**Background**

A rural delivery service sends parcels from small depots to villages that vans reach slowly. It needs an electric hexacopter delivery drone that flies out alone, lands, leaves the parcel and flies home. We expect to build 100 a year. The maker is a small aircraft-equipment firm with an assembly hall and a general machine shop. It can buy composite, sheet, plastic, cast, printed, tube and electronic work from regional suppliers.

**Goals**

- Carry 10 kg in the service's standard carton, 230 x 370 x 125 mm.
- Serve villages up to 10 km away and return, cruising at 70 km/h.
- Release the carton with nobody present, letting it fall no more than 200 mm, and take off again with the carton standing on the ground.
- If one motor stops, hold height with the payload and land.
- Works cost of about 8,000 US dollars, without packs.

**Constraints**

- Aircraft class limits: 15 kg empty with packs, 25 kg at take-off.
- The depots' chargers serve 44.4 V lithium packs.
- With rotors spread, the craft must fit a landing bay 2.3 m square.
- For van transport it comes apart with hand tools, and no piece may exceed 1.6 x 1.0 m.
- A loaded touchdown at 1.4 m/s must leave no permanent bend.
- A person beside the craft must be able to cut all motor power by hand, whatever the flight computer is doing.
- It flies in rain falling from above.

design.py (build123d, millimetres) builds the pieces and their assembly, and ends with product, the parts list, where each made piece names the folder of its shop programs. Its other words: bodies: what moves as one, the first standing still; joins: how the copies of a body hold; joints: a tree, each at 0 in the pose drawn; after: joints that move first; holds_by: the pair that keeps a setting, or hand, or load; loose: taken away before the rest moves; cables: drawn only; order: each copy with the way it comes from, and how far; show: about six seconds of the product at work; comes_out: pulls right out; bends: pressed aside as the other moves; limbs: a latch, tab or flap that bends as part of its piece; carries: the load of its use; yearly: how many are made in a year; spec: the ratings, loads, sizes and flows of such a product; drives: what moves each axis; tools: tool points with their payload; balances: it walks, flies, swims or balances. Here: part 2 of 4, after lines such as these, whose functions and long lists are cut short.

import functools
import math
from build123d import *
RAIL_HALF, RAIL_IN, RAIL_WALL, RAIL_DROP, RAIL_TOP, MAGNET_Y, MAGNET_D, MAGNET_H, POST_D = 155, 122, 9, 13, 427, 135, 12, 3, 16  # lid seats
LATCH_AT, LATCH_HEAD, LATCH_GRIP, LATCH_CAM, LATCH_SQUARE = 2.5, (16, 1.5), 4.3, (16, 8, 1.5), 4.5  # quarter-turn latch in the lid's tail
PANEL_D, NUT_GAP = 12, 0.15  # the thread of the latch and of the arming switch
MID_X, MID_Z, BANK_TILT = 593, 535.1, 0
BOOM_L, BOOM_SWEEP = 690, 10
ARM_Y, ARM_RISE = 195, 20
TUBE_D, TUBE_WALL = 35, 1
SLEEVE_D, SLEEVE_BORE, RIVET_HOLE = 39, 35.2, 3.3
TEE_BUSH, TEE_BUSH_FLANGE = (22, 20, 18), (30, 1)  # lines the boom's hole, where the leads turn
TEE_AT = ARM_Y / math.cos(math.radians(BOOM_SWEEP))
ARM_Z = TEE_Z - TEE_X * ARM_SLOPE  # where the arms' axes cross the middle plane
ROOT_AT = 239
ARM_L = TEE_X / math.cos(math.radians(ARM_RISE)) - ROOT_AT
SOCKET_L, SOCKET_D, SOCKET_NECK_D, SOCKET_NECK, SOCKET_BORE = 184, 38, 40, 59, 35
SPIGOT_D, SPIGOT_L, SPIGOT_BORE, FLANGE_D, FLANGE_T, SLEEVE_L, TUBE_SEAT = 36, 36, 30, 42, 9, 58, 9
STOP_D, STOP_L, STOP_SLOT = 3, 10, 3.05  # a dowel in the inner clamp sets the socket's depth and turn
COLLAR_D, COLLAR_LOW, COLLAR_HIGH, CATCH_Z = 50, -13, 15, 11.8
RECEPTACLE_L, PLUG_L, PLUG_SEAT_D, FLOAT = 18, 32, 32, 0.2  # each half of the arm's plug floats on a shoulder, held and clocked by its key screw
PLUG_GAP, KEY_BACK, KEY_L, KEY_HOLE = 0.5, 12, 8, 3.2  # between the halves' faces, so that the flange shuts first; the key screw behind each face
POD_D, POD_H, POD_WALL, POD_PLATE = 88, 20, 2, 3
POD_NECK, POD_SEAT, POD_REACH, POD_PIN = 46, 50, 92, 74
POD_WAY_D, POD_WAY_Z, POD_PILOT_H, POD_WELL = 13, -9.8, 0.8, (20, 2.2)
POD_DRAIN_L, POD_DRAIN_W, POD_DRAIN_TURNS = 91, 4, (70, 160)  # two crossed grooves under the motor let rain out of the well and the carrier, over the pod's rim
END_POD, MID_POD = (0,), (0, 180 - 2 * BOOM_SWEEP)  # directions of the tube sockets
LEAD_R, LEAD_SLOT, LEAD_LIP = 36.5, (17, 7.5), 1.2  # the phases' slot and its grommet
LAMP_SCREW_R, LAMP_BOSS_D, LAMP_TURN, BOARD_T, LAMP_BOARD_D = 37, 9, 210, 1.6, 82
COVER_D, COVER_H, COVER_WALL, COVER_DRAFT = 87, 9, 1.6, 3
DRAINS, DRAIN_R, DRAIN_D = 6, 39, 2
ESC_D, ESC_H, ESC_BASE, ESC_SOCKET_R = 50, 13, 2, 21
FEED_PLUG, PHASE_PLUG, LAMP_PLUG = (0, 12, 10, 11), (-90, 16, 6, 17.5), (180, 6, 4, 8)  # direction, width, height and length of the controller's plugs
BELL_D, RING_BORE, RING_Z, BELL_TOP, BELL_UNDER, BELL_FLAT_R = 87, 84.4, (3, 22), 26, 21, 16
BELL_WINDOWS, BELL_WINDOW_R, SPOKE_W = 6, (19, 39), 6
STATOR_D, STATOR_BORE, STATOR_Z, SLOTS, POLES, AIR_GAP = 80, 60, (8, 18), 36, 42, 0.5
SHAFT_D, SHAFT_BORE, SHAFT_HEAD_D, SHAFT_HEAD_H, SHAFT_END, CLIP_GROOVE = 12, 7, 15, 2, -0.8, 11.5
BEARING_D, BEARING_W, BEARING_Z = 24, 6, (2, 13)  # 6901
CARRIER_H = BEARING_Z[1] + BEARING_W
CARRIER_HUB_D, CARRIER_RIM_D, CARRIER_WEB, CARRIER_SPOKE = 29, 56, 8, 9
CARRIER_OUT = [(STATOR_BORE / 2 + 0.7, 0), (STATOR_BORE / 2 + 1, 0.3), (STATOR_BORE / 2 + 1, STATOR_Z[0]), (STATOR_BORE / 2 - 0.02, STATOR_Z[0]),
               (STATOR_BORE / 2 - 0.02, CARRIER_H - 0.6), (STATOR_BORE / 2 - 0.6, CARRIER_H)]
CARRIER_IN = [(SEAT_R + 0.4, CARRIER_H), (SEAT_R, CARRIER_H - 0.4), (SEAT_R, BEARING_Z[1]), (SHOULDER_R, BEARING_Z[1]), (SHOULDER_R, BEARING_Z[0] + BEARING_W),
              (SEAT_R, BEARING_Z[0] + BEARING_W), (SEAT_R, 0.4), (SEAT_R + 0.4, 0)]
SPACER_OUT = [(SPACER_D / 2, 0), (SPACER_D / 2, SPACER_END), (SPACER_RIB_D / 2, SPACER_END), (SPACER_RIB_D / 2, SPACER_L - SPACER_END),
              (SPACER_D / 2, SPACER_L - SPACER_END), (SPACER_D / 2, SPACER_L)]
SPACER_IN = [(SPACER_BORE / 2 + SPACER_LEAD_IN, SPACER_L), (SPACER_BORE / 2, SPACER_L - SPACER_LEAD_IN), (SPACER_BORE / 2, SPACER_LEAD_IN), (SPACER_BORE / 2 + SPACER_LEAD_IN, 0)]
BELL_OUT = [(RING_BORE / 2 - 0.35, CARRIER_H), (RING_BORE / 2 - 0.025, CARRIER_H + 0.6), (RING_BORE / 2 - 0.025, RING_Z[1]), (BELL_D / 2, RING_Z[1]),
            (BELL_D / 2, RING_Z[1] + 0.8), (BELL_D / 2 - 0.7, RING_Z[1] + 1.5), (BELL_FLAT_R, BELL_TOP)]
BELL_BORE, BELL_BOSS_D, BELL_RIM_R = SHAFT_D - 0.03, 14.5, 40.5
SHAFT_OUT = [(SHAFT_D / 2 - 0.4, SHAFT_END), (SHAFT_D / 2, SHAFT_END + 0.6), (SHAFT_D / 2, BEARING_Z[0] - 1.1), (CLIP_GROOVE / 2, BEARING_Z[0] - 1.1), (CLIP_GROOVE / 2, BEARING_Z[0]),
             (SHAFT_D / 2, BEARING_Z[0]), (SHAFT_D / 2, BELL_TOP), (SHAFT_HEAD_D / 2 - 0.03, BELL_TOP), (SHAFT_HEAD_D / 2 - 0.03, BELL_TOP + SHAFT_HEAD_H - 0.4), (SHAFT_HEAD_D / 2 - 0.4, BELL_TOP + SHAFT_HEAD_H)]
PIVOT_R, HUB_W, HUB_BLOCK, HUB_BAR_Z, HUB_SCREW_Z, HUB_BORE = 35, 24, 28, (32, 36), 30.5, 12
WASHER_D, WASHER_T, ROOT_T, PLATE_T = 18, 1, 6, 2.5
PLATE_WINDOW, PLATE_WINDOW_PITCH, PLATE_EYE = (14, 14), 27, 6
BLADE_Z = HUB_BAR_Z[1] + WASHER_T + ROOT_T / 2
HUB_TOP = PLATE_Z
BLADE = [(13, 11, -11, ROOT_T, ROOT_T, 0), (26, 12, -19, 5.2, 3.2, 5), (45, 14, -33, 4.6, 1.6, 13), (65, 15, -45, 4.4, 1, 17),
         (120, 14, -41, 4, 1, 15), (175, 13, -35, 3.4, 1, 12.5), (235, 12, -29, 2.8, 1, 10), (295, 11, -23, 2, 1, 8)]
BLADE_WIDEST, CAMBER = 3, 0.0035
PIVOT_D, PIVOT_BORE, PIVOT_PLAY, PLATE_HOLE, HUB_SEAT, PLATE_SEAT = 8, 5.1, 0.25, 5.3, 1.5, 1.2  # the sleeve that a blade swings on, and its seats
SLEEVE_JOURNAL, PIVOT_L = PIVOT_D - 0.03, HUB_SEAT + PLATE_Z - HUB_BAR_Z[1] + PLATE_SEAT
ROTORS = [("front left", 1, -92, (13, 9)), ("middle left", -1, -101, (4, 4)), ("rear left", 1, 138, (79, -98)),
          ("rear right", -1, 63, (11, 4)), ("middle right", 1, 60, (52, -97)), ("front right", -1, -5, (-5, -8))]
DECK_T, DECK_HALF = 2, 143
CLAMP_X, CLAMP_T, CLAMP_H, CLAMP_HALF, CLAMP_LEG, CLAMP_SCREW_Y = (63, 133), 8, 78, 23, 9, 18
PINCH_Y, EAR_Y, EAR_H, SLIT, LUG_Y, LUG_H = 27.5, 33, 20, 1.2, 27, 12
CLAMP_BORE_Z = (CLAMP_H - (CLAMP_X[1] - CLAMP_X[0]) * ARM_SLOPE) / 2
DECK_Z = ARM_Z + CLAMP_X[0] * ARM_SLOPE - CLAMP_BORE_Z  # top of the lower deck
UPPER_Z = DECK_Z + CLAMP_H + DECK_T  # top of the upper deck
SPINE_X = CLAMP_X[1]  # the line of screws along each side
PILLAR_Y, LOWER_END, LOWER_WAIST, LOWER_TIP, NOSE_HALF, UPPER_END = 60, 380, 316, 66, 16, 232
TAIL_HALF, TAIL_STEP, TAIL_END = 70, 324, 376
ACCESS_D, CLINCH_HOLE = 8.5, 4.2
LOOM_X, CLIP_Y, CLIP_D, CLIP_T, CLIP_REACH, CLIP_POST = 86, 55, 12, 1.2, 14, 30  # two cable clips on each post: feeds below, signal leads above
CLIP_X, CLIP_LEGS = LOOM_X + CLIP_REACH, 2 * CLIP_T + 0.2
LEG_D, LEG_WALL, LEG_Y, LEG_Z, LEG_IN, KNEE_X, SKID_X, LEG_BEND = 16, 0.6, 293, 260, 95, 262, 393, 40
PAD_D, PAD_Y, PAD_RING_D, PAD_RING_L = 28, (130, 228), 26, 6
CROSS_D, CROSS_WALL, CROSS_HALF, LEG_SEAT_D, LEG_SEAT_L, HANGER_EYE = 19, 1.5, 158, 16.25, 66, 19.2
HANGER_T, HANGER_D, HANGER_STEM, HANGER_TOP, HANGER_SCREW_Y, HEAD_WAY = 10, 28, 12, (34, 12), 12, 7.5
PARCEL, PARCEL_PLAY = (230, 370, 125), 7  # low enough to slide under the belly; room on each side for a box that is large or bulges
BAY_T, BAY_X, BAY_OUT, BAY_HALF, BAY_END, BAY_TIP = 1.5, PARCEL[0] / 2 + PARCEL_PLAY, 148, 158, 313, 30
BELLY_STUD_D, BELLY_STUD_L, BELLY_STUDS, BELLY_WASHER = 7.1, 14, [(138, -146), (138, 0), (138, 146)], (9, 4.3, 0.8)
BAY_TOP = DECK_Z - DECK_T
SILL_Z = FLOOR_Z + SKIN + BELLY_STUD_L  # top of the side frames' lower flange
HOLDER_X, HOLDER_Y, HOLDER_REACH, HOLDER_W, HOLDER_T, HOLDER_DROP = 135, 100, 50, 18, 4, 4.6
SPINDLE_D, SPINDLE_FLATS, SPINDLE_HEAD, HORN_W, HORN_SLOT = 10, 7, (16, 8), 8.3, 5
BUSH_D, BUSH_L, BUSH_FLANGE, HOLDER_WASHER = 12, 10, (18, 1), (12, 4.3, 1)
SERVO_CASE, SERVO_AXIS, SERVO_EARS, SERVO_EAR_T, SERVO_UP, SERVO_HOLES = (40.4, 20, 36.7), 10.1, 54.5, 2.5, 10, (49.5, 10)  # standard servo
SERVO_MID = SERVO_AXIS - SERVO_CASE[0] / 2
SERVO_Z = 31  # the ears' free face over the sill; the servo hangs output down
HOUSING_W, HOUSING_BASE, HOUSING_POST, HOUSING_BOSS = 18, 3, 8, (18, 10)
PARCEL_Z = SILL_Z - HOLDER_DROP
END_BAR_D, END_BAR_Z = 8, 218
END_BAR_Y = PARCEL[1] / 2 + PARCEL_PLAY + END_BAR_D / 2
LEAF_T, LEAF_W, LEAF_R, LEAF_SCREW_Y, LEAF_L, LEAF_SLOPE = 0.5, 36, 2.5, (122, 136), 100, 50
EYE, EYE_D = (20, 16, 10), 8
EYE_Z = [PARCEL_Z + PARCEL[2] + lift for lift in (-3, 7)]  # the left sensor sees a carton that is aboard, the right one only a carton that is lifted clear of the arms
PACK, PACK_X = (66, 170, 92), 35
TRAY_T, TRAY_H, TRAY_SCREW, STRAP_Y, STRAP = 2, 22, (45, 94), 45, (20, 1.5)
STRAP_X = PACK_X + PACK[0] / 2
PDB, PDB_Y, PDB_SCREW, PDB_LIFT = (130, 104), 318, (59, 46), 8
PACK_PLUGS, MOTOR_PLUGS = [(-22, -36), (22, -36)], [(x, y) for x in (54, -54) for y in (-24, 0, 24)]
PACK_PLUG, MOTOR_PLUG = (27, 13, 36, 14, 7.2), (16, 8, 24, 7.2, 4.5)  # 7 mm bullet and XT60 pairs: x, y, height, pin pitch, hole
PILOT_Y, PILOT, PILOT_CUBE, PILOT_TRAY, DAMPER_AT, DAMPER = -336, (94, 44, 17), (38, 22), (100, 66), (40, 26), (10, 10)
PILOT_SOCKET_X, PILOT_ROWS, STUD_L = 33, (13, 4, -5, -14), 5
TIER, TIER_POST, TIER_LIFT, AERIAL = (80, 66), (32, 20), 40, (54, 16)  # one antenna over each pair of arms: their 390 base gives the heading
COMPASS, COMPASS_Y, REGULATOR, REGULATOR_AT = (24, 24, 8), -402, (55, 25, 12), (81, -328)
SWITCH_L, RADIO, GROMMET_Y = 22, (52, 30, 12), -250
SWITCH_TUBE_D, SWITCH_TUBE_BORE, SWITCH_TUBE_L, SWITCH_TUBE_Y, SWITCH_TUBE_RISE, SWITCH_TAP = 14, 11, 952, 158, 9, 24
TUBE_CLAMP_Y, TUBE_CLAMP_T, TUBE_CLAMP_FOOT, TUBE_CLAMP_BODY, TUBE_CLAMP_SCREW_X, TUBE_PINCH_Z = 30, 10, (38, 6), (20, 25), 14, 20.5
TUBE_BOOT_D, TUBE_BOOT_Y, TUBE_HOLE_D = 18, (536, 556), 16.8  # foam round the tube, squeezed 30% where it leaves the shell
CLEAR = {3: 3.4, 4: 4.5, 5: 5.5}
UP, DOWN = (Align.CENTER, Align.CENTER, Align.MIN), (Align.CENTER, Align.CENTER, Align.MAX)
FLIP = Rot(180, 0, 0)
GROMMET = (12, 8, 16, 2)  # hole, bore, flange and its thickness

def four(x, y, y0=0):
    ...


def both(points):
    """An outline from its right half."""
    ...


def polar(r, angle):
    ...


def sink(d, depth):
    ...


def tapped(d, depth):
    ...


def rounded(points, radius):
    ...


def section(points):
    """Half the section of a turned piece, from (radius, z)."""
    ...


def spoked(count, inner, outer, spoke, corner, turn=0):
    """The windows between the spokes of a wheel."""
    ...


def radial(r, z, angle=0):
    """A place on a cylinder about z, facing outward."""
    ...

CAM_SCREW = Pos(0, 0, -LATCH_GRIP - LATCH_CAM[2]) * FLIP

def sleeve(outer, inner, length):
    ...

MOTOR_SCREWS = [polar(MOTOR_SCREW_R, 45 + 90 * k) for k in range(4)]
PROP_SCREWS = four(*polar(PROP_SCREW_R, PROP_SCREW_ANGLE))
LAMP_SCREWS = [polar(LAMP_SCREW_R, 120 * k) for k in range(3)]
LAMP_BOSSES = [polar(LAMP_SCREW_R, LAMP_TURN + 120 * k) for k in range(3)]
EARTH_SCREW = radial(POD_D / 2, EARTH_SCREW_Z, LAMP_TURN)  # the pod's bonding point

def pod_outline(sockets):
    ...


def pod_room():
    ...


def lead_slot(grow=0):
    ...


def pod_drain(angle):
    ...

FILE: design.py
def pod(sockets):
    """A cup, open below, for the speed controller and the lamp, with a socket for each boom tube."""
    with BuildPart() as part:
        extrude(pod_outline(sockets), amount=POD_H, dir=(0, 0, -1))
        Cylinder(BEARING_D / 2 - 0.05, POD_PILOT_H, align=UP)
        with Locations((0, 0, POD_PILOT_H)):
            sink(*POD_WELL)  # room for the shaft's end
        for angle in POD_DRAIN_TURNS:
            extrude(Pos(0, 0, POD_PILOT_H) * pod_drain(angle), amount=-POD_WELL[1], mode=Mode.SUBTRACT)
        for angle in sockets:
            with Locations(radial(POD_REACH, 0, angle)):
                Cylinder(SLEEVE_D / 2, POD_REACH - POD_NECK, align=DOWN)
                sink(SLEEVE_BORE, POD_REACH - POD_SEAT)
                Cone(SLEEVE_BORE / 2, SLEEVE_BORE / 2 + 0.4, 0.4, align=DOWN, mode=Mode.SUBTRACT)
            with Locations(radial(POD_SEAT, POD_WAY_Z, angle)):
                sink(POD_WAY_D, 12)
            with Locations((*polar(POD_PIN, angle), SLEEVE_D / 2)):
                sink(RIVET_HOLE, 5)
        extrude(Pos(0, 0, -POD_H) * pod_room(), amount=POD_H - POD_PLATE, dir=(0, 0, 1), mode=Mode.SUBTRACT)
        with Locations(Pos(0, 0, -POD_H) * Rot(0, 0, LAMP_TURN) * FLIP):
            sink(POD_D - 2 * POD_WALL, BOARD_T)
        with Locations(*[Pos(x, y, BOARD_T - POD_H) * FLIP for x, y in LAMP_BOSSES]):
            tapped(3, 8)
        with Locations(EARTH_SCREW):
            tapped(3, 6)
        with Locations(*MOTOR_SCREWS):
            sink(CLEAR[4], POD_PLATE)
        extrude(lead_slot(), amount=-POD_PLATE, mode=Mode.SUBTRACT)
    return part.part


@functools.cache
def make_end_pod():
    return pod(END_POD)


@functools.cache
def make_middle_pod():
    return pod(MID_POD)


@functools.cache
def make_stator_carrier():
    with BuildPart() as carrier:
        revolve(section(CARRIER_OUT + CARRIER_IN), Axis.Z)
        with BuildSketch(Plane.XY.offset(CARRIER_WEB)):
            Circle(CARRIER_RIM_D / 2)
            Circle(CARRIER_HUB_D / 2, mode=Mode.SUBTRACT)
        extrude(amount=CARRIER_H, mode=Mode.SUBTRACT)
        extrude(spoked(4, CARRIER_HUB_D / 2 + 0.5, CARRIER_RIM_D / 2 - 0.5, CARRIER_SPOKE, 3.3, 45), amount=CARRIER_WEB, mode=Mode.SUBTRACT)
        with Locations(*[(x, y, CARRIER_WEB) for x, y in MOTOR_SCREWS]):
            sink(4, CARRIER_WEB)
    return carrier.part


@functools.cache
def make_motor_bell():
    with BuildPart() as bell:
        revolve(section([*BELL_OUT, (BELL_BORE / 2 + 0.4, BELL_TOP), (BELL_BORE / 2, BELL_TOP - 0.4), (BELL_BORE / 2, CARRIER_H)]), Axis.Z)
        with BuildSketch(Plane.XY.offset(CARRIER_H)):
            Circle(BELL_RIM_R)
            Circle(BELL_BOSS_D / 2, mode=Mode.SUBTRACT)
        extrude(amount=BELL_UNDER - CARRIER_H, mode=Mode.SUBTRACT)
        extrude(spoked(BELL_WINDOWS, *BELL_WINDOW_R, SPOKE_W, 3.5, 180 / BELL_WINDOWS), amount=BELL_TOP, mode=Mode.SUBTRACT)
        with Locations(*[(x, y, BELL_TOP) for x, y in PROP_SCREWS]):
            sink(3, BELL_TOP - BELL_UNDER)
    return bell.part


@functools.cache
def make_motor_shaft():
    with BuildPart() as shaft:
        revolve(section([*SHAFT_OUT, (SHAFT_BORE / 2, BELL_TOP + SHAFT_HEAD_H), (SHAFT_BORE / 2, SHAFT_END)]), Axis.Z)
    return shaft.part


@functools.cache
def make_bearing_spacer():
    """Backs the upper inner ring on the lower one, so that the shaft is pressed in with no force on the balls. Until then its rib centres it in the carrier."""
    with BuildPart() as spacer:
        revolve(section(SPACER_OUT + SPACER_IN), Axis.Z)
    return spacer.part


@functools.cache
def make_propeller_hub():
    with BuildPart() as hub:
        with BuildSketch(Plane.XY.offset(BELL_TOP)):
            RectangleRounded(HUB_BLOCK, HUB_W, 3)
        extrude(amount=HUB_TOP - BELL_TOP)
        with BuildSketch(Plane.XY.offset(HUB_BAR_Z[0])):
            SlotCenterToCenter(2 * PIVOT_R, HUB_W)
            with Locations((-PIVOT_R, 0), (PIVOT_R, 0)):
                Circle(PIVOT_BORE / 2, mode=Mode.SUBTRACT)
        extrude(amount=HUB_BAR_Z[1] - HUB_BAR_Z[0])
        with Locations((-PIVOT_R, 0, HUB_BAR_Z[1]), (PIVOT_R, 0, HUB_BAR_Z[1])):
            sink(PIVOT_D, HUB_SEAT)
        with Locations((0, 0, HUB_TOP)):
            sink(HUB_BORE, HUB_TOP)
        with Locations(Pos(0, 0, BELL_TOP) * FLIP):
            sink(SHAFT_HEAD_D, SHAFT_HEAD_H + 0.4)  # pilot on the shaft's head
        with Locations(*[(x, y, HUB_TOP) for x, y in PROP_SCREWS]):
            sink(CLEAR[3], HUB_TOP)
            sink(6, HUB_TOP - HUB_SCREW_Z)
    return hub.part


@functools.cache
def make_hub_plate():
    with BuildPart() as plate:
        with BuildSketch():
            SlotCenterToCenter(2 * PIVOT_R, HUB_W)
            with GridLocations(2 * PIVOT_R, 0, 2, 1):
                Circle(PLATE_HOLE / 2, mode=Mode.SUBTRACT)
            with GridLocations(PLATE_WINDOW_PITCH, 0, 2, 1):
                RectangleRounded(*PLATE_WINDOW, 2.5, mode=Mode.SUBTRACT)
            Circle(PLATE_EYE / 2, mode=Mode.SUBTRACT)
        extrude(amount=PLATE_T)
        with Locations(Pos(-PIVOT_R, 0) * FLIP, Pos(PIVOT_R, 0) * FLIP):
            sink(PIVOT_D, PLATE_SEAT)
    return plate.part


@functools.cache
def make_blade_sleeve():
    """The bolt clamps it solid in its seats in hub and plate, so that it takes the blade's pull and the thread none."""
    return sleeve(SLEEVE_JOURNAL, PIVOT_BORE, PIVOT_L)


def chord(row):
    """Control points of a blade section's camber line, from the leading edge to the trailing edge."""
    x, lead, trail, _, _, angle = row
    width, slope = lead - trail, math.tan(math.radians(angle))
    return [Vector(x, lead - width * u, width * (slope * (0.5 - u) + CAMBER * min(angle, 15) * arch)) for u, arch in ((0, 0), (0.05, 1), (0.45, 1.3), (1, 0))]


def blade_face(row, side):
    thick, edge = row[3:5]
    return [p + Vector(0, 0, side * (edge / 2 + k * (thick - edge) / 1.5)) for p, k in zip(chord(row), (0, 1, 1, 0))]


def aerofoil(row):
    upper, lower = blade_face(row, 1), blade_face(row, -1)
    return Face(Wire([Edge.make_bezier(*upper), Edge.make_line(upper[-1], lower[-1]), Edge.make_bezier(*lower[::-1]), Edge.make_line(lower[0], upper[0])]))


def blade_root():
    x, half = BLADE[0][:2]
    with BuildPart() as root:
        with BuildSketch():
            Circle(half)
            Rectangle(x, 2 * half, align=(Align.MIN, Align.CENTER))
            Circle((PIVOT_D + PIVOT_PLAY) / 2, mode=Mode.SUBTRACT)
        extrude(amount=ROOT_T / 2, both=True)
    return root.part


@functools.cache
def make_anticlockwise_blade():
    with BuildPart() as blade:
        add(blade_root())
        loft([aerofoil(row) for row in BLADE[:BLADE_WIDEST + 1]])
        loft([aerofoil(row) for row in BLADE[BLADE_WIDEST:]])
    return blade.part


@functools.cache
def make_clockwise_blade():
    return mirror(make_anticlockwise_blade(), Plane.XZ)


def dish(inset):
    """The lamp cover's outside, or its hollow: the rim lies on z = 0."""
    r, depth = COVER_D / 2 - inset, COVER_H - inset
    with BuildPart() as part:
        Cone(r - depth * math.tan(math.radians(COVER_DRAFT)), r, depth, align=DOWN)
        fillet(part.edges().sort_by(Axis.Z)[0], 2.6 - inset)
    return part.part


@functools.cache
def make_lamp_cover():
    with BuildPart() as cover:
        add(dish(0))
        add(dish(COVER_WALL), mode=Mode.SUBTRACT)
        with Locations(*LAMP_SCREWS):
            Cone(3.3, 3.1, COVER_H - 1, align=DOWN)
        feet = cover.edges().filter_by_position(Axis.Z, COVER_WALL - COVER_H - 0.01, COVER_WALL - COVER_H + 0.01)
        fillet(feet.filter_by(lambda e: e.radius < 4), 0.6)
        with Locations(*LAMP_SCREWS):
            Cone(CLEAR[3] / 2, CLEAR[3] / 2 + 0.1, COVER_H, align=DOWN, mode=Mode.SUBTRACT)
        with PolarLocations(DRAIN_R, DRAINS, 180 / DRAINS):
            sink(DRAIN_D, COVER_H)
    return cover.part


@functools.cache
def make_lamp_board():
    with BuildPart() as board:
        with BuildSketch():
            Circle(LAMP_BOARD_D / 2)
            with Locations(*LAMP_SCREWS):
                Circle(1.6, mode=Mode.SUBTRACT)
        extrude(amount=BOARD_T)
    return board.part


# ---------------------------------------------------------------- centre frame

CLAMP_SCREWS = [(x, y + d) for cx in CLAMP_X for x, y in four(cx, ARM_Y) for d in (-CLAMP_SCREW_Y, CLAMP_SCREW_Y)]
HANGER_SCREWS = [(x, y + d) for x, y in four(SPINE_X, LEG_Y) for d in (-HANGER_SCREW_Y, HANGER_SCREW_Y)]
PILLARS = four(SPINE_X, PILLAR_Y)
TUBE_CLAMP_SCREWS = four(TUBE_CLAMP_SCREW_X, TUBE_CLAMP_Y, ARM_Y)
NUTS_BELOW = [*four(*TRAY_SCREW), *four(*PDB_SCREW, PDB_Y), *four(*DAMPER_AT, PILOT_Y)]
LEAF_SCREWS = [(0, s * y) for s in (-1, 1) for y in LEAF_SCREW_Y]
LOWER_NUTS, UPPER_NUTS = NUTS_BELOW + LEAF_SCREWS, four(*TIER_POST, -ARM_Y) + four(*TIER_POST, ARM_Y)


def pinch_access(x):
    return [(px, y + d) for px, y in four(x, ARM_Y) for d in (-PINCH_Y, PINCH_Y)]


def windows(boxes, radius=8):
    """Rounded windows from (x0, x1, y0, y1), and their mirror images across the middle."""
    with BuildSketch() as holes:
        for x0, x1, y0, y1 in boxes:
            with Locations(*{(s * (x0 + x1) / 2, (y0 + y1) / 2) for s in (-1, 1)}):
                RectangleRounded(x1 - x0, y1 - y0, radius)
    return holes.sketch


def fore_and_aft(boxes):
    return [*boxes, *((x0, x1, -y1, -y0) for x0, x1, y0, y1 in boxes)]


@functools.cache
def make_lower_deck():
    with BuildPart() as deck:
        with BuildSketch():
            add(rounded(both([(NOSE_HALF, COMPASS_Y - NOSE_HALF), (NOSE_HALF, -LOWER_END), (LOWER_TIP, -LOWER_END),
                              (DECK_HALF, -LOWER_WAIST), (DECK_HALF, TAIL_STEP), (TAIL_HALF, TAIL_STEP), (TAIL_HALF, TAIL_END)]), 10))
            add(windows([(-58, 58, -27, 27), (84, 120, -45, 45), (-48, 48, 280, 362), (-28, 28, -366, -272), (-48, 48, 228, 262), (16, 52, -262, -228),
                         *fore_and_aft([(-34, 34, 62, 98), (8, 52, 108, 160), (64, 120, 104, 156), (84, 120, 65, 96),
                                        (-48, 48, 182, 208), (74, 120, 180, 210), (64, 120, 232, 262), (72, 120, 272, 312)])]), mode=Mode.SUBTRACT)
            with Locations(*four(STRAP_X + 1, STRAP_Y)):
                RectangleRounded(4, STRAP[0] + 3, 1.5, mode=Mode.SUBTRACT)
            for d, places in ((CLEAR[4], CLAMP_SCREWS + HANGER_SCREWS + PILLARS + four(CLIP_X, CLIP_Y)), (ACCESS_D, pinch_access(SPINE_X)),
                              (CLINCH_HOLE, LOWER_NUTS), (GROMMET[0] + 0.2, [(0, GROMMET_Y)])):
                with Locations(*places):
                    Circle(d / 2, mode=Mode.SUBTRACT)
        extrude(amount=DECK_T)
    return deck.part


@functools.cache
def make_upper_deck():
    with BuildPart() as deck:
        with BuildSketch():
            RectangleRounded(2 * DECK_HALF, 2 * UPPER_END, 12)
            RectangleRounded(2 * RAIL_IN, 2 * RAIL_HALF, 25, mode=Mode.SUBTRACT)  # the packs go in here
            add(windows(fore_and_aft([(-48, 48, 182, 208), (74, 122, 182, 208)])), mode=Mode.SUBTRACT)
            for d, places in ((CLEAR[4], CLAMP_SCREWS + PILLARS + TUBE_CLAMP_SCREWS), (ACCESS_D, pinch_access(CLAMP_X[0])), (CLINCH_HOLE, UPPER_NUTS)):
                with Locations(*places):
                    Circle(d / 2, mode=Mode.SUBTRACT)
        extrude(amount=DECK_T)
    return deck.part


CLAMP_BORE = Pos(0, 0, CLAMP_BORE_Z) * Rot(0, 90 - ARM_RISE, 0)
STOP_PIN = radial(LUG_Y, CLAMP_BORE_Z, -90)


def clamp_outline():
    with BuildSketch() as outline:
        Rectangle(2 * CLAMP_HALF, CLAMP_H, align=(Align.CENTER, Align.MIN))
        with Locations((0, CLAMP_BORE_Z)):
            Rectangle(EAR_Y, EAR_H, align=(Align.MIN, Align.CENTER))
        with Locations((-CLAMP_HALF, CLAMP_BORE_Z)):
            Trapezoid(LUG_H + 2 * (LUG_Y - CLAMP_HALF), LUG_Y - CLAMP_HALF, 45, rotation=90, align=(Align.CENTER, Align.MIN))
        with Locations((0, 2 * CLAMP_BORE_Z)):
            RectangleRounded(2 * (CLAMP_HALF - CLAMP_LEG), CLAMP_H, 8, align=(Align.CENTER, Align.MIN), mode=Mode.SUBTRACT)
        fillet(outline.vertices().filter_by(lambda v: abs(v.X - CLAMP_HALF) < 0.01 and 1 < v.Y < CLAMP_BORE_Z), 3.3)
    return outline.sketch


@functools.cache
def make_arm_clamp():
    """Stands on z = 0 as the inner clamp of an arm, and upside down as the outer one."""
    with BuildPart() as clamp:
        extrude(Plane.YZ * clamp_outline(), amount=CLAMP_T / 2, both=True)
        with Locations(CLAMP_BORE):
            Cylinder(SOCKET_D / 2 + 0.025, 40, mode=Mode.SUBTRACT)
        with Locations((0, 0, CLAMP_BORE_Z)):
            Box(CLAMP_T, EAR_Y, SLIT, align=(Align.CENTER, Align.MIN, Align.CENTER), mode=Mode.SUBTRACT)
        with Locations((0, PINCH_Y, CLAMP_BORE_Z + EAR_H / 2)):
            sink(CLEAR[4], EAR_H / 2)
            sink(4, EAR_H + 4)
        with Locations(STOP_PIN):
            sink(STOP_D, STOP_L)
        with Locations(*[Pos(0, y, z) * turn for y in (-CLAMP_SCREW_Y, CLAMP_SCREW_Y) for z, turn in ((0, FLIP), (CLAMP_H, Location()))]):
            tapped(4, 8.5)
    return clamp.part


@functools.cache
def make_tube_clamp():
    """Stands on the upper deck; the switch's tube runs along y through it."""
    with BuildPart() as clamp:
        with BuildSketch(Plane.XZ):
            Rectangle(*TUBE_CLAMP_FOOT, align=(Align.CENTER, Align.MIN))
            Rectangle(*TUBE_CLAMP_BODY, align=(Align.CENTER, Align.MIN))
            with Locations((0, SWITCH_TUBE_RISE)):
                Circle(SWITCH_TUBE_D / 2 + 0.025, mode=Mode.SUBTRACT)
                Rectangle(SLIT, TUBE_CLAMP_BODY[1], align=(Align.CENTER, Align.MIN), mode=Mode.SUBTRACT)
        extrude(amount=TUBE_CLAMP_T / 2, both=True)
        with Locations(radial(TUBE_CLAMP_BODY[0] / 2, TUBE_PINCH_Z)):
            sink(CLEAR[4], TUBE_CLAMP_BODY[0] / 2)
            sink(4, TUBE_CLAMP_BODY[0] + 4)
        with Locations(*[Pos(s * TUBE_CLAMP_SCREW_X, 0) * FLIP for s in (-1, 1)]):
            sink(4, TUBE_CLAMP_FOOT[1] + 1)
    return clamp.part


@functools.cache
def make_switch_tube():
    with BuildPart() as tube:
        add(sleeve(SWITCH_TUBE_D, SWITCH_TUBE_BORE, SWITCH_TUBE_L))
        with Locations((0, 0, SWITCH_TUBE_L)):
            sink(PANEL_D, SWITCH_TAP)
    return tube.part


@functools.cache
def make_tube_boot():
    return sleeve(TUBE_BOOT_D, SWITCH_TUBE_D, TUBE_BOOT_Y[1] - TUBE_BOOT_Y[0])


@functools.cache
def make_battery_tray():
    x, y = STRAP_X + 0.5, PACK[1] / 2 + 0.5
    with BuildPart() as tray:
        with BuildSketch():
            RectangleRounded(2 * (x + TRAY_T), 2 * (y + TRAY_T), 3)
        extrude(amount=TRAY_H)
        with BuildSketch():
            with Locations(*four(TRAY_SCREW[0], y)):
                SlotCenterToCenter(2 * (TRAY_SCREW[1] - y), 12, rotation=90)
            with Locations(*four(*TRAY_SCREW)):
                Circle(CLEAR[3] / 2, mode=Mode.SUBTRACT)
        extrude(amount=TRAY_T)
        with Locations((-PACK_X, 0, TRAY_T), (PACK_X, 0, TRAY_T)):
            Box(PACK[0] + 1, 2 * y, TRAY_H, align=UP, mode=Mode.SUBTRACT)
        with Locations(*four(x + TRAY_T - 0.6, STRAP_Y)):
            Box(4, STRAP[0] + 4, TRAY_H, align=UP, mode=Mode.SUBTRACT)  # the straps pass here
        extrude(windows([(12, 56, -26, 26), *fore_and_aft([(12, 56, 60, 78)])], 6), amount=TRAY_T, mode=Mode.SUBTRACT)
    return tray.part


@functools.cache
def make_pilot_tray():
    with BuildPart() as tray:
        with BuildSketch():
            RectangleRounded(*PILOT_TRAY, 8)
            RectangleRounded(50, 24, 6, mode=Mode.SUBTRACT)
            with Locations(*four(*DAMPER_AT)):
                Circle(CLEAR[3] / 2, mode=Mode.SUBTRACT)
        extrude(amount=BAY_T)
    return tray.part


@functools.cache
def make_antenna_tier():
    """A satellite antenna's ground plane."""
    with BuildPart() as tier:
        with BuildSketch():
            RectangleRounded(*TIER, 16)
            with Locations(*four(*TIER_POST)):
                Circle(CLEAR[3] / 2, mode=Mode.SUBTRACT)
        extrude(amount=BAY_T)
    return tier.part


@functools.cache
def make_distribution_board():
    with BuildPart() as board:
        with BuildSketch():
            RectangleRounded(*PDB, 5)
            with Locations(*four(*PDB_SCREW)):
                Circle(1.6, mode=Mode.SUBTRACT)
            for places, plug in ((PACK_PLUGS, PACK_PLUG), (MOTOR_PLUGS, MOTOR_PLUG)):
                with Locations(*places), GridLocations(plug[3], 0, 2, 1):
                    Circle(plug[4] / 2, mode=Mode.SUBTRACT)
        extrude(amount=BOARD_T)
    return board.part


# ---------------------------------------------------------------- landing gear

LEG_PATH = [(LEG_IN, -LEG_Y, LEG_Z), (KNEE_X, -LEG_Y, LEG_Z), (SKID_X, -LEG_Y, PAD_D / 2), (SKID_X, LEG_Y, PAD_D / 2), (KNEE_X, LEG_Y, LEG_Z), (LEG_IN, LEG_Y, LEG_Z)]
HANGER_H = BAY_TOP - BAY_T - LEG_Z


@functools.cache
def make_landing_frame():
    with BuildPart() as frame:
        with BuildLine() as path:
            FilletPolyline(*LEG_PATH, radius=LEG_BEND)
        with BuildSketch(Plane(LEG_PATH[0], z_dir=(1, 0, 0))):
            Circle(LEG_D / 2)
            Circle(LEG_D / 2 - LEG_WALL, mode=Mode.SUBTRACT)
        sweep(path=path.wire())
        with Locations(*[Pos(SPINE_X, y, LEG_Z) * radial(LEG_D, 0, 90) for y in (-LEG_Y, LEG_Y)]):
            sink(CLEAR[4], 2 * LEG_D)
    return frame.part


@functools.cache
def make_cross_tube():
    with BuildPart() as tube:
        with BuildSketch(Plane.YZ):
            Circle(CROSS_D / 2)
            Circle(CROSS_D / 2 - CROSS_WALL, mode=Mode.SUBTRACT)
        extrude(amount=CROSS_HALF, both=True)
        with Locations(radial(CROSS_HALF, 0), radial(CROSS_HALF, 0, 180)):
            sink(LEG_SEAT_D, LEG_SEAT_L)
        with Locations(*[Pos(x, 0) * radial(CROSS_D, 0, 90) for x in (-SPINE_X, SPINE_X)]):
            sink(CLEAR[4], 2 * CROSS_D)
            sink(HEAD_WAY, CROSS_D)
    return tube.part


def hanger_outline():
    with BuildSketch() as outline:
        RectangleRounded(HANGER_D, HANGER_D, 9)
        Rectangle(HANGER_STEM, HANGER_H, align=(Align.CENTER, Align.MIN))
        with Locations((0, HANGER_H)):
            Rectangle(*HANGER_TOP, align=(Align.CENTER, Align.MAX))
        fillet(outline.vertices().filter_by(lambda v: abs(abs(v.X) - HANGER_STEM / 2) < 0.01 and v.Y > 0), 5.5)
    return outline.sketch


@functools.cache
def make_leg_socket():
    """Hangs under the deck; the cross tube runs along x through its eye.
    The leg bolt lies level, where bending leaves the tubes unstressed. Its head bears on the leg, and at 1 N m draws leg and cross tube tight against the eye's far side."""
    with BuildPart() as hanger:
        extrude(Plane.YZ * hanger_outline(), amount=HANGER_T / 2, both=True)
        Cylinder(HANGER_EYE / 2, HANGER_T, rotation=(0, 90, 0), mode=Mode.SUBTRACT)
        with Locations((0, -HANGER_SCREW_Y, HANGER_H), (0, HANGER_SCREW_Y, HANGER_H)):
            tapped(4, 8)
        with Locations(radial(HANGER_D / 2, 0, 90)):
            sink(CLEAR[4], HANGER_D)
            sink(HEAD_WAY, HANGER_D / 2)
    return hanger.part


@functools.cache
def make_foot_pad():
    return sleeve(PAD_D, LEG_D, PAD_Y[1] - PAD_Y[0])


@functools.cache
def make_pad_ring():
    return sleeve(PAD_RING_D, LEG_D, PAD_RING_L)


# ---------------------------------------------------------------- cargo bay

HOUSING_POSTS = [SERVO_MID + s * SERVO_HOLES[0] / 2 for s in (-1, 1)]
SERVO_SCREWS = [(x, y) for x in HOUSING_POSTS for y in (-SERVO_HOLES[1] / 2, SERVO_HOLES[1] / 2)]
BAY_LOW = SILL_Z - BAY_T


def bay_web():
    """The side frame's web, in y and z."""
    with BuildSketch() as web:
        Polygon(*both([(BAY_HALF, BAY_LOW), (BAY_HALF, BAY_LOW + 14), (BAY_END, BAY_TOP - BAY_TIP), (BAY_END, BAY_TOP)]), align=None)
        low, high = BAY_LOW + 16, BAY_TOP - 15
        for s in (-1, 1):
            for corners in ([(15, high), (144, high), (15, low + 16)], [(22, low), (146, low), (146, high - 22)], [(164, high), (284, high), (164, low + 34)]):
                add(rounded([(s * y, z) for y, z in corners][::s], 8), mode=Mode.SUBTRACT)
        with Locations(*[(0, z) for z in EYE_Z]):
            Circle(EYE_D / 2, mode=Mode.SUBTRACT)
        with Locations((-END_BAR_Y, END_BAR_Z), (END_BAR_Y, END_BAR_Z)):
            Circle(CLEAR[4] / 2, mode=Mode.SUBTRACT)
    return web.sketch


def bay_top_holes():
    left = lambda places: [p for p in places if abs(p[0] - SPINE_X) < 0.01]
    return [(CLEAR[4], left(CLAMP_SCREWS + HANGER_SCREWS + PILLARS)), (ACCESS_D, left(pinch_access(SPINE_X)))]


def bay_sill_holes():
    return [(BELLY_STUD_D, BELLY_STUDS), (SPINDLE_D + 2, [(HOLDER_X, -HOLDER_Y), (HOLDER_X, HOLDER_Y)]), (ACCESS_D, [(SPINE_X, -PILLAR_Y), (SPINE_X, PILLAR_Y)]),
            (CLEAR[3], [(HOLDER_X, s * (HOLDER_Y - x)) for s in (-1, 1) for x in HOUSING_POSTS])]

@functools.cache
def make_bay_frame():
    """A channel along y that stiffens the deck, guides the carton and carries holders, legs and belly."""
    with BuildPart() as frame:
        with BuildSketch(Plane.XZ) as channel:
            Polygon((BAY_X, BAY_LOW), (BAY_OUT, BAY_LOW), (BAY_OUT, SILL_Z), (BAY_X + BAY_T, SILL_Z), (BAY_X + BAY_T, BAY_TOP - BAY_T),
                    (DECK_HALF, BAY_TOP - BAY_T), (DECK_HALF, BAY_TOP), (BAY_X, BAY_TOP), align=None)
            for x, radius in ((BAY_X + BAY_T, BAY_T), (BAY_X, 2 * BAY_T)):
                fillet(channel.vertices().filter_by(lambda v: abs(v.X - x) < 0.01 and min(abs(v.Y - z) for z in (BAY_LOW, SILL_Z, BAY_TOP - BAY_T, BAY_TOP)) < 0.01), radius)
        extrude(amount=BAY_END, both=True)
        extrude(Plane.YZ * bay_web(), amount=BAY_OUT + 1, dir=(1, 0, 0), mode=Mode.INTERSECT)
        for z, holes in ((BAY_TOP, bay_top_holes()), (SILL_Z, bay_sill_holes())):
            for d, places in holes:
                with Locations(*[(x, y, z) for x, y in places]):
                    sink(d, BAY_T)
    return frame.part


@functools.cache
def make_end_bar():
    """Ties the side frames together, and stops the carton fore and aft."""
    with BuildPart() as bar:
        Cylinder(END_BAR_D / 2, 2 * BAY_X)
        with Locations(Pos(0, 0, BAY_X), Pos(0, 0, -BAY_X) * FLIP):
            tapped(4, 9)
    return bar.part


@functools.cache
def make_holder_housing():
    top = SERVO_Z - SERVO_EAR_T
    with BuildPart() as housing:
        with BuildSketch():
            with Locations((SERVO_MID, 0)):
                RectangleRounded(SERVO_HOLES[0] + HOUSING_POST, HOUSING_W, 2)
        extrude(amount=top)
        with Locations((SERVO_MID, 0, HOUSING_BASE)):
            Box(SERVO_HOLES[0] - HOUSING_POST, HOUSING_W, top, align=UP, mode=Mode.SUBTRACT)
        with BuildSketch():
            with Locations((HOUSING_POSTS[1] - HOUSING_POST / 2, 0)):
                Rectangle(HOUSING_POSTS[1] + (HOUSING_BOSS[0] - HOUSING_POST) / 2, HOUSING_W, align=(Align.MAX, Align.CENTER))
        extrude(amount=HOUSING_BOSS[1])
        with Locations((0, 0, HOUSING_BOSS[1])):
            sink(BUSH_D, HOUSING_BOSS[1])
            Cone(BUSH_D / 2, BUSH_D / 2 + 0.4, 0.4, align=DOWN, mode=Mode.SUBTRACT)
        with Locations(*[(x, y, top) for x, y in SERVO_SCREWS]):
            tapped(3, 7)
        with Locations(*[Pos(x, 0) * FLIP for x in HOUSING_POSTS]):
            tapped(3, 8)
    return housing.part


SPINDLE_NECK = HOUSING_BOSS[1] + BUSH_FLANGE[1]
SPINDLE_TOP, SPINDLE_END = SPINDLE_NECK + SPINDLE_HEAD[1], 0.2 - HOLDER_DROP - HOLDER_T
SPINDLE_OUT = [(SPINDLE_D / 2 - 0.4, SPINDLE_END), (SPINDLE_D / 2 - 0.025, SPINDLE_END + 0.4), (SPINDLE_D / 2 - 0.025, SPINDLE_NECK), (SPINDLE_HEAD[0] / 2, SPINDLE_NECK),
               (SPINDLE_HEAD[0] / 2, SPINDLE_TOP - 0.4), (SPINDLE_HEAD[0] / 2 - 0.4, SPINDLE_TOP)]


@functools.cache
def make_holder_spindle():
    """Its head hangs on the bush and so carries the carton; the servo's horn only turns it by the slot."""
    with BuildPart() as spindle:
        revolve(section([(0, SPINDLE_END), *SPINDLE_OUT, (0, SPINDLE_TOP)]), Axis.Z)
        with Locations((0, 0, SPINDLE_TOP)):
            Box(2 * SPINDLE_HEAD[0], HORN_W + 0.2, HORN_SLOT, align=DOWN, mode=Mode.SUBTRACT)
        with Locations(*[(0, s * (SPINDLE_FLATS / 2 + 2), -HOLDER_DROP) for s in (-1, 1)]):
            Box(2 * SPINDLE_D, 4, HOLDER_T, align=DOWN, mode=Mode.SUBTRACT)
        with Locations(Pos(0, 0, SPINDLE_END) * FLIP):
            tapped(4, 9)
    return spindle.part


@functools.cache
def make_holder_arm():
    with BuildPart() as arm:
        with BuildSketch():
            with Locations((HOLDER_REACH / 2 - HOLDER_W / 4, 0)):
                SlotCenterToCenter(HOLDER_REACH - HOLDER_W / 2, HOLDER_W)
            add(Face(Wire.make_circle(SPINDLE_D / 2 + 0.15)) & Face.make_rect(2 * SPINDLE_D, SPINDLE_FLATS + 0.3), mode=Mode.SUBTRACT)
        extrude(amount=HOLDER_T)
    return arm.part


def leaf_line():
    """The leaf's middle line in y and z, from its screwed foot under the deck to its tip, which lies outside the end bar even when the leaf is free.
    Its ramp bears on the carton's top edge: it centres the carton, holds it down on the arms, and pushes it off when they open."""
    slope = math.radians(LEAF_SLOPE)
    drop = BAY_TOP - LEAF_T / 2 - PARCEL_Z - PARCEL[2]
    root = PARCEL[1] / 2 - drop / math.tan(slope) + (LEAF_T / 2 - 0.2) / math.sin(slope)
    return [(LEAF_SCREW_Y[0] - 6, -LEAF_T / 2), (root, -LEAF_T / 2), (root + LEAF_L * math.cos(slope), -LEAF_T / 2 - LEAF_L * math.sin(slope))]


@functools.cache
def make_guide_leaf():
    with BuildPart() as leaf:
        with BuildSketch(Plane.YZ):
            with BuildLine():
                FilletPolyline(*leaf_line(), radius=LEAF_R + LEAF_T / 2)
            trace(line_width=LEAF_T)
        extrude(amount=LEAF_W / 2, both=True)
        with Locations(*[(0, y) for y in LEAF_SCREW_Y]):
            sink(CLEAR[3], LEAF_T)
    return leaf.part


# ---------------------------------------------------------------- bought parts

def hex_socket(key, depth):
    extrude(Face(Wire.make_polygon([polar(key / math.sqrt(3), 60 * k) for k in range(6)])).moved(Pos(0, 0, depth[1])), amount=depth[1] - depth[0], dir=(0, 0, -1), mode=Mode.SUBTRACT)


@functools.cache
def button_screw(d, length):
    head, high, key = {3: (5.7, 1.65, 2), 4: (7.6, 2.2, 2.5), 5: (9.5, 2.75, 3)}[d]  # ISO 7380
    with BuildPart() as screw:
        revolve(section([(0, -length), (0.38 * d, -length), (d / 2, 0.12 * d - length), (d / 2, 0), (head / 2, 0), (head / 2, 0.15 * high),
                         (0.455 * head, 0.4 * high), (0.21 * head, high), (0, high)]), Axis.Z)
        hex_socket(key, (0.35 * high, high))
    return screw.part


@functools.cache
def cap_screw(d, length):
    head, key = {3: (5.5, 2.5), 4: (7, 3)}[d]  # ISO 4762
    with BuildPart() as screw:
        revolve(section([(0, -length), (0.38 * d, -length), (d / 2, 0.12 * d - length), (d / 2, 0), (head / 2, 0), (head / 2, 0.9 * d), (0.45 * head, d), (0, d)]), Axis.Z)
        hex_socket(key, (0.45 * d, d))
    return screw.part


@functools.cache
def set_screw(length):
    with BuildPart() as screw:  # ISO 4026 M3
        revolve(section([(0, -length), (1.15, -length), (1.5, 0.36 - length), (1.5, 0), (0, 0)]), Axis.Z)
        hex_socket(1.5, (-2, 0))
    return screw.part


@functools.cache
def lock_nut(d):
    flats, hexagon, high = {4: (7, 3.2, 5), 5: (8, 4.7, 6.2)}[d]  # ISO 10511
    with BuildPart() as nut:
        with BuildSketch():
            RegularPolygon(flats / 2, 6, major_radius=False)
        extrude(amount=hexagon)
        with Locations((0, 0, high)):
            Cone(0.47 * flats, 0.4 * flats, high - hexagon, align=DOWN)
            sink(d, high)
    return nut.part


@functools.cache
def make_stop_pin():
    with BuildPart() as pin:
        Cylinder(STOP_D / 2, STOP_L, align=UP)
        chamfer(pin.edges().filter_by(GeomType.CIRCLE), 0.3)
    return pin.part


@functools.cache
def make_clinch_nut():
    with BuildPart() as nut:  # M3; its shank is pressed into the deck below z = 0
        revolve(section([(1.5, -0.9), (CLINCH_HOLE / 2, -0.9), (CLINCH_HOLE / 2, 0), (3.15, 0), (3.15, 1.5), (1.5, 1.5)]), Axis.Z)
    return nut.part


@functools.cache
def make_blind_rivet():
    back = TUBE_D / 2 - TUBE_WALL - SLEEVE_D / 2 - 0.1  # 3.2 x 6, drawn as set, with the stub of its mandrel
    with BuildPart() as rivet:
        revolve(section([(0, 0.4), (1, 0.4), (1, 1.3), (2.15, 1.05), (3.35, 0.45), (3.35, 0), (1.6, 0), (1.6, back), (2.3, back - 0.4), (2.3, back - 1.6),
                         (1.7, back - 3.2), (1.2, back - 4.4), (0, back - 4.4)]), Axis.Z)
    return rivet.part


@functools.cache
def make_cable_clip():
    loop, bend = (CLIP_D + CLIP_T) / 2, 1 + CLIP_T / 2  # to the middle of the band; the cables run along y over the origin
    axis, leg, end = loop + CLIP_T / 2, CLIP_LEGS - CLIP_T / 2, CLIP_REACH + 5
    fall = math.degrees(math.asin((axis - leg - bend) / (loop + bend)))
    knee = polar(loop + bend, fall)[0]
    with BuildPart() as clip:
        with BuildLine(Plane.XZ) as band:
            Line((end, CLIP_T / 2), (0, CLIP_T / 2))
            CenterArc((0, axis), loop, -90, -270 - fall)
            CenterArc((knee, leg + bend), bend, 180 - fall, 90 + fall)
            Line((knee, leg), (end, leg))
        with BuildSketch(Plane((end, 0, CLIP_T / 2), x_dir=(0, 1, 0), z_dir=(-1, 0, 0))):
            Rectangle(10, CLIP_T)
        sweep(path=band.line)
        with Locations((CLIP_REACH, 0, CLIP_LEGS)):
            sink(4.4, CLIP_LEGS)
        fillet(clip.edges().filter_by(Axis.Z).group_by(Axis.X)[-1], 4)
    return clip.part


@functools.cache
def ring_part(outer, inner, length):
    return sleeve(outer, inner, length)


@functools.cache
def make_outer_ring():
    with BuildPart() as race:  # 6901-ZZ, with its balls and shields
        add(sleeve(BEARING_D, 16.2, BEARING_W))
        chamfer(race.edges().filter_by(GeomType.CIRCLE).group_by(SortBy.RADIUS)[-1], 0.3)
    return race.part


@functools.cache
def make_circlip():
    inner, lug, back, across = CLIP_GROOVE / 2, 3.3, 1.8, 3.35  # DIN 471, 12 x 1
    with BuildPart() as clip:
        with BuildSketch():
            with Locations((0, 0.2 * back)):
                Circle(inner + 0.8 * back)
            with Locations((-across, -0.6 * inner), (across, -0.6 * inner)):
                Rectangle(3.4, inner + lug, align=(Align.CENTER, Align.MAX))
            Circle(inner + lug, mode=Mode.INTERSECT)
            Circle(inner, mode=Mode.SUBTRACT)
            Rectangle(3.3, inner + 2 * lug, align=(Align.CENTER, Align.MAX), mode=Mode.SUBTRACT)
            with Locations((-across, -6.55), (across, -6.55)):
                Circle(0.85, mode=Mode.SUBTRACT)
        extrude(amount=1)
    return clip.part


@functools.cache
def make_stator_core():
    with BuildPart() as core:
        with BuildSketch(Plane.XY.offset(STATOR_Z[0])):
            Circle(STATOR_BORE / 2 + 2.5)
            with PolarLocations(STATOR_D / 2 - 5, SLOTS):
                Rectangle(9, 2.2)
            with PolarLocations(STATOR_D / 2 - 0.6, SLOTS):
                Rectangle(1, 5.4)
            Circle(STATOR_BORE / 2, mode=Mode.SUBTRACT)
        extrude(amount=STATOR_Z[1] - STATOR_Z[0])
    return core.part


@functools.cache
def make_stator_winding():
    low, high = STATOR_Z[0] - 2, STATOR_Z[1] + 2
    with BuildPart() as coil:
        with BuildSketch(Plane.YZ.offset(STATOR_BORE / 2 + 2.8)):
            with Locations((0, (low + high) / 2)):
                RectangleRounded(5.2, high - low, 1.8)
                Rectangle(2.2, high - low - 4, mode=Mode.SUBTRACT)
        extrude(amount=5.8)
    with BuildPart() as winding:
        with PolarLocations(0, SLOTS):
            add(coil.part)
        with Locations((0, 0, low - 1)):
            add(sleeve(2 * LEAD_R + 3, 2 * LEAD_R - 3, 1.3))  # the phases' joining wires
    return winding.part


@functools.cache
def make_magnet_ring():
    with BuildPart() as rotor:
        with Locations((0, 0, RING_Z[0])):
            add(sleeve(BELL_D, RING_BORE, RING_Z[1] - RING_Z[0]))
        with BuildSketch(Plane.XY.offset(STATOR_Z[0] - 0.5)):
            with PolarLocations(STATOR_D / 2 + AIR_GAP, POLES):
                Rectangle(2, 5, align=(Align.MIN, Align.CENTER))
        extrude(amount=STATOR_Z[1] - STATOR_Z[0] + 1)
    return rotor.part


@functools.cache
def pod_plug(angle, width, high, length):
    """A keyed plug in the speed controller's rim, where it stands in the pod."""
    with BuildPart() as plug:
        with BuildSketch(Plane((*polar(ESC_SOCKET_R, angle), POD_WAY_Z), x_dir=(*polar(1, angle + 90), 0), z_dir=(*polar(1, angle), 0))):
            SlotOverall(width, high)
            with Locations((0, high / 2)):
                Rectangle(1.5, 2, mode=Mode.SUBTRACT)
        extrude(amount=length)
    return plug.part


@functools.cache
def make_phase_grommet():
    with BuildPart() as grommet:
        extrude(lead_slot(), amount=-POD_PLATE)
        for z in (0, -POD_PLATE - 1):
            extrude(Pos(0, 0, z) * lead_slot(LEAD_LIP), amount=1)
        extrude(lead_slot(-LEAD_LIP), amount=POD_PLATE + 1, both=True, mode=Mode.SUBTRACT)
    return grommet.part


@functools.cache
def make_tee_bush():
    with BuildPart() as bush:
        Cylinder(TEE_BUSH_FLANGE[0] / 2, TEE_BUSH_FLANGE[1], align=UP)
        with Locations((0, 0, TEE_BUSH_FLANGE[1])):
            Cylinder(TEE_BUSH[0] / 2, TEE_BUSH[2], align=DOWN)
            sink(*TEE_BUSH[1:])
        fillet(bush.edges().filter_by(GeomType.CIRCLE).group_by(SortBy.RADIUS)[0], 0.6)
    return bush.part


@functools.cache
def make_speed_controller():
    with BuildPart() as puck:  # its heat spreader lies under the pod's plate
        with Locations((0, 0, -POD_PLATE)):
            Cylinder(ESC_D / 2, ESC_H, align=DOWN)
        with Locations(*[Pos(x, y, -POD_PLATE - ESC_H) * FLIP for x, y in MOTOR_SCREWS]):
            sink(CLEAR[4], ESC_H)
            sink(9, ESC_H - ESC_BASE)
        for plug in (FEED_PLUG, PHASE_PLUG, LAMP_PLUG):
            add(pod_plug(*plug), mode=Mode.SUBTRACT)
    return puck.part


def connector(d, length, key, pins):
    """One half of the arm's plug: it mates on z = 0, with four power contacts and a block of signal contacts."""
    with BuildPart() as half:
        Cylinder((d - FLOAT) / 2, length, align=UP)
        with Locations(*[Pos(x, y) * FLIP for x, y in (*four(6, 6), (-11, 0))]):
            if pins:
                Cylinder(2.45, 8, align=UP)
            else:
                sink(5, 8)
                Cone(2.5, 3.1, 0.6, align=DOWN, mode=Mode.SUBTRACT)
        with Locations(radial(d / 2, KEY_BACK, key)):
            sink(3, KEY_L)
    return half.part


@functools.cache
def make_arm_plug():
    return connector(PLUG_SEAT_D, PLUG_L, 0, True)


@functools.cache
def make_arm_receptacle():
    return connector(SPIGOT_D, RECEPTACLE_L, -90, False)


@functools.cache
def make_servo_case():
    length, width, high = SERVO_CASE
    with BuildPart() as case:
        with Locations((SERVO_MID, 0, SERVO_UP)):
            Box(length, width, high, align=DOWN)
        fillet(case.edges().filter_by(Axis.Z), 1)
        with BuildSketch():
            with Locations((SERVO_MID, 0)):
                RectangleRounded(SERVO_EARS, width, 1.6)
            with Locations(*SERVO_SCREWS):
                Circle(2.2, mode=Mode.SUBTRACT)
        extrude(amount=SERVO_EAR_T)
        with Locations((0, 0, SERVO_UP + 1.6)):
            Cylinder(6.5, 1.6, align=DOWN)
            sink(6, 2)
    return case.part


@functools.cache
def make_servo_output():
    with BuildPart() as output:  # 25-tooth spline with its short double horn
        with Locations((0, 0, SERVO_UP - 0.4)):
            Cylinder(2.95, 5, align=UP)
        with BuildSketch(Plane.XY.offset(SERVO_UP + 2.1)):
            SlotOverall(SPINDLE_HEAD[0], HORN_W)
        extrude(amount=4.5)
    return output.part


@functools.cache
def make_bush():
    with BuildPart() as bush:
        Cylinder(BUSH_FLANGE[0] / 2, BUSH_FLANGE[1], align=UP)
        with Locations((0, 0, BUSH_FLANGE[1])):
            Cylinder(BUSH_D / 2, BUSH_L, align=DOWN)
            Cone(SPINDLE_D / 2, SPINDLE_D / 2 + 0.4, 0.4, align=DOWN, mode=Mode.SUBTRACT)
            sink(SPINDLE_D, BUSH_L)
    return bush.part


@functools.cache
def post(d, length, thread, stud=0):
    """A round spacer, tapped at the top, and tapped or with a stud at the bottom."""
    with BuildPart() as part:
        Cylinder(d / 2, length, align=UP)
        with Locations((0, 0, length)):
            sink(thread, min(length - 1, 12))
        if stud:
            Cylinder(thread / 2, stud, align=DOWN)
        else:
            with Locations(FLIP):
                sink(thread, 12)
    return part.part


@functools.cache
def block(length, width, high, corner=2):
    with BuildPart() as part:
        with BuildSketch():
            RectangleRounded(length, width, corner)
        extrude(amount=high)
    return part.part


@functools.cache
def make_flight_controller():
    with BuildPart() as pilot:
        add(block(*PILOT, 4))
        add(block(PILOT_CUBE[0], PILOT_CUBE[0], PILOT[2] + PILOT_CUBE[1], 3))
        with Locations(*[(s * PILOT_SOCKET_X, y, PILOT[2]) for s in (-1, 1) for y in PILOT_ROWS]):
            Box(16, 4, 4, align=DOWN, mode=Mode.SUBTRACT)  # keyed sockets
    return pilot.part


@functools.cache
def make_satellite_antenna():
    with BuildPart() as puck:
        Cylinder(AERIAL[0] / 2, AERIAL[1], align=UP)
        fillet(puck.edges().sort_by(Axis.Z)[-1], 6)
    return puck.part


@functools.cache
def eye(length, width, high, lens):
    """A sensor that looks along -z, with its lens in a hole of the wall that it sits on."""
    with BuildPart() as sensor:
        add(block(length, width, high))
        Cylinder(lens / 2, 1, align=DOWN)
    return sensor.part


@functools.cache
def make_arming_switch():
    with BuildPart() as switch:  # the tube's end is z = 0
        Cylinder(7.5, 2, align=UP)
        Cylinder(4, 5, align=UP)
        Cylinder(PANEL_D / 2, SWITCH_L, align=DOWN)
    return switch.part


@functools.cache
def make_tail_latch():
    with BuildPart() as housing:
        Cylinder(LATCH_HEAD[0] / 2, LATCH_HEAD[1], align=UP)
        chamfer(housing.edges().sort_by(Axis.Z)[-1], 1)
        Cylinder(PANEL_D / 2, LATCH_GRIP - 0.1, align=DOWN)
        Cylinder(LATCH_CAM[1] / 2 + 0.05, 4 * LATCH_GRIP, mode=Mode.SUBTRACT)
    return housing.part


@functools.cache
def make_latch_spindle():
    with BuildPart() as spindle:
        with Locations((0, 0, LATCH_HEAD[1])):
            Cylinder(LATCH_CAM[1] / 2, LATCH_HEAD[1] + LATCH_GRIP, align=DOWN)
            Box(1.6, LATCH_CAM[1], 1.5, align=DOWN, mode=Mode.SUBTRACT)
        with Locations((0, 0, -LATCH_GRIP)):
            Box(LATCH_SQUARE, LATCH_SQUARE, LATCH_CAM[2] - 0.2, align=DOWN)
        with Locations(CAM_SCREW):
            sink(3, 5.5)
    return spindle.part


@functools.cache
def make_latch_cam():
    reach, width, thick = LATCH_CAM
    with BuildPart() as cam:
        with BuildSketch(Plane.XY.offset(-LATCH_GRIP)):
            with Locations((0, (reach - width / 2) / 2)):
                SlotCenterToCenter(reach - width / 2, width, rotation=90)
            Circle(PANEL_D / 2 - 0.5)
            Rectangle(LATCH_SQUARE + 0.1, LATCH_SQUARE + 0.1, mode=Mode.SUBTRACT)
        extrude(amount=-thick)
    return cam.part


@functools.cache
def make_panel_nut():
    with BuildPart() as nut:
        with BuildSketch():
            RegularPolygon(7, 6, major_radius=False)
            Circle(PANEL_D / 2, mode=Mode.SUBTRACT)
        extrude(amount=2.5)
    return nut.part


@functools.cache
def make_battery_strap():
    low, high = -DECK_T, TRAY_T + PACK[2]
    with BuildPart() as strap:
        with BuildSketch(Plane.XZ):
            with Locations((0, (low + high) / 2)):
                RectangleRounded(2 * (STRAP_X + STRAP[1]), high - low + 2 * STRAP[1], 1.4)
                Rectangle(2 * STRAP_X, high - low, mode=Mode.SUBTRACT)
            with Locations((20, high + STRAP[1])):
                Rectangle(70, 2, align=(Align.CENTER, Align.MIN))  # the hook-and-loop lap
        extrude(amount=STRAP[0] / 2, both=True)
    return strap.part


@functools.cache
def make_grommet():
    hole, bore, outside, flange = GROMMET
    with BuildPart() as grommet:
        with Locations((0, 0, flange / 2), (0, 0, -DECK_T - flange / 2)):
            Cylinder(outside / 2, flange)
        fillet(grommet.edges(), 0.4 * flange)
        Cylinder(hole / 2, DECK_T, align=DOWN)
        with Locations((0, 0, flange)):
            sink(bore, DECK_T + 2 * flange)
        fillet(grommet.edges().filter_by(GeomType.CIRCLE).filter_by(lambda e: abs(e.radius - bore / 2) < 0.01), 0.2 * flange)
    return grommet.part


@functools.cache
def make_insert():
    with BuildPart() as insert:
        Cylinder(2, 4, align=DOWN)
        sink(3, 4)
    return insert.part


@functools.cache
def make_magnet():
    with BuildPart() as magnet:
        Cylinder(MAGNET_D / 2, MAGNET_H, align=UP)
    return magnet.part


@functools.cache
def make_carton():
    with BuildPart() as carton:
        Box(*PARCEL, align=UP)
        with Locations((0, 0, 3)):
            Box(*(size - 6 for size in PARCEL), align=UP, mode=Mode.SUBTRACT)
    return carton.part


# ---------------------------------------------------------------- where the copies stand

SIDES = [Rot(0, 0, 0), Rot(0, 0, 180)]  # the right bank is the left one turned round
BANKS = [s * Pos(MID_X, 0, MID_Z) * Rot(0, -BANK_TILT, 0) for s in SIDES]
BOOM_WAYS = (-90 - BOOM_SWEEP, 90 + BOOM_SWEEP)
STATIONS = [bank * Pos(*xy) for bank in BANKS for xy in (polar(BOOM_L, BOOM_WAYS[0]), (0, 0), polar(BOOM_L, BOOM_WAYS[1]))]
POD_TURNS = [BOOM_WAYS[0] + 180, BOOM_WAYS[1], BOOM_WAYS[1] + 180] * 2
POD_KINDS = [END_POD, MID_POD, END_POD] * 2
PODS = [at * Rot(0, 0, turn) for at, turn in zip(STATIONS, POD_TURNS)]
LAMPS = [at * Rot(0, 0, LAMP_TURN) for at in PODS]
HUBS = [at * Rot(0, 0, rotor[2]) for at, rotor in zip(STATIONS, ROTORS)]
PIVOTS = [hub * Rot(0, 0, turn) * Pos(PIVOT_R, 0) for hub in HUBS for turn in (0, 180)]
BLADE_FOLDS = [fold for rotor in ROTORS for fold in rotor[3]]
BLADES = [pivot * Pos(0, 0, BLADE_Z) * Rot(0, 0, fold) for pivot, fold in zip(PIVOTS, BLADE_FOLDS)]


def way(at, x=0, y=0, z=1):
    return (at * Pos(x, y, z)).position - at.position


def spot(at, x=0, y=0, z=0):
    return (at * Pos(x, y, z)).position


BOOMS = [Plane(bank.position, x_dir=way(bank), z_dir=way(bank, *polar(1, angle), 0)).location for bank in BANKS for angle in BOOM_WAYS]
ARM_WAYS = [way(s * Rot(0, 90 - ARM_RISE, 0)) for s in SIDES for _ in BOOM_WAYS]
TEES = [Plane(spot(boom, z=TEE_AT), x_dir=way(boom), z_dir=out.cross(way(boom))).location for boom, out in zip(BOOMS, ARM_WAYS)]
ARM_TUBES = [Plane(tee.position - out * ARM_L, x_dir=way(tee), z_dir=out).location for tee, out in zip(TEES, ARM_WAYS)]
ARMS = [s * Pos(0, y, ARM_Z) * Rot(0, 90 - ARM_RISE, 180) * Pos(0, 0, ROOT_AT) for s in SIDES for y in (-ARM_Y, ARM_Y)]
ARM_HOLES = [arm * Pos(0, 0, COLLAR_LOW - 3) for arm in ARMS]
ARM_ROLL = math.degrees(math.asin(way(ARMS[0], 1, 0, 0).dot(way(ARM_TUBES[0], 0, 1, 0))))
TEE_ROLL = math.degrees(math.acos(abs(way(TEES[0]).dot(way(BANKS[0])))))
CLAMPS = [s * Pos(0, y, DECK_Z) * at for s in SIDES for y in (-ARM_Y, ARM_Y) for at in (Pos(CLAMP_X[0], 0), Pos(CLAMP_X[1], 0, CLAMP_H) * Rot(0, 180, 0))]
HANGERS = [Pos(x, y, LEG_Z) * Rot(0, 0, 180 * (y < 0)) for x, y in four(SPINE_X, LEG_Y)]
TUBE_CLAMPS = [Pos(0, ARM_Y + s * TUBE_CLAMP_Y, UPPER_Z) for s in (-1, 1)]
HOUSINGS = [Pos(x, y, SILL_Z) * Rot(0, 0, -math.copysign(90, y)) for x, y in four(HOLDER_X, HOLDER_Y)]
HOLDERS = [Pos(x, y, SILL_Z) * Rot(0, 0, 180 * (x > 0)) for x, y in four(HOLDER_X, HOLDER_Y)]
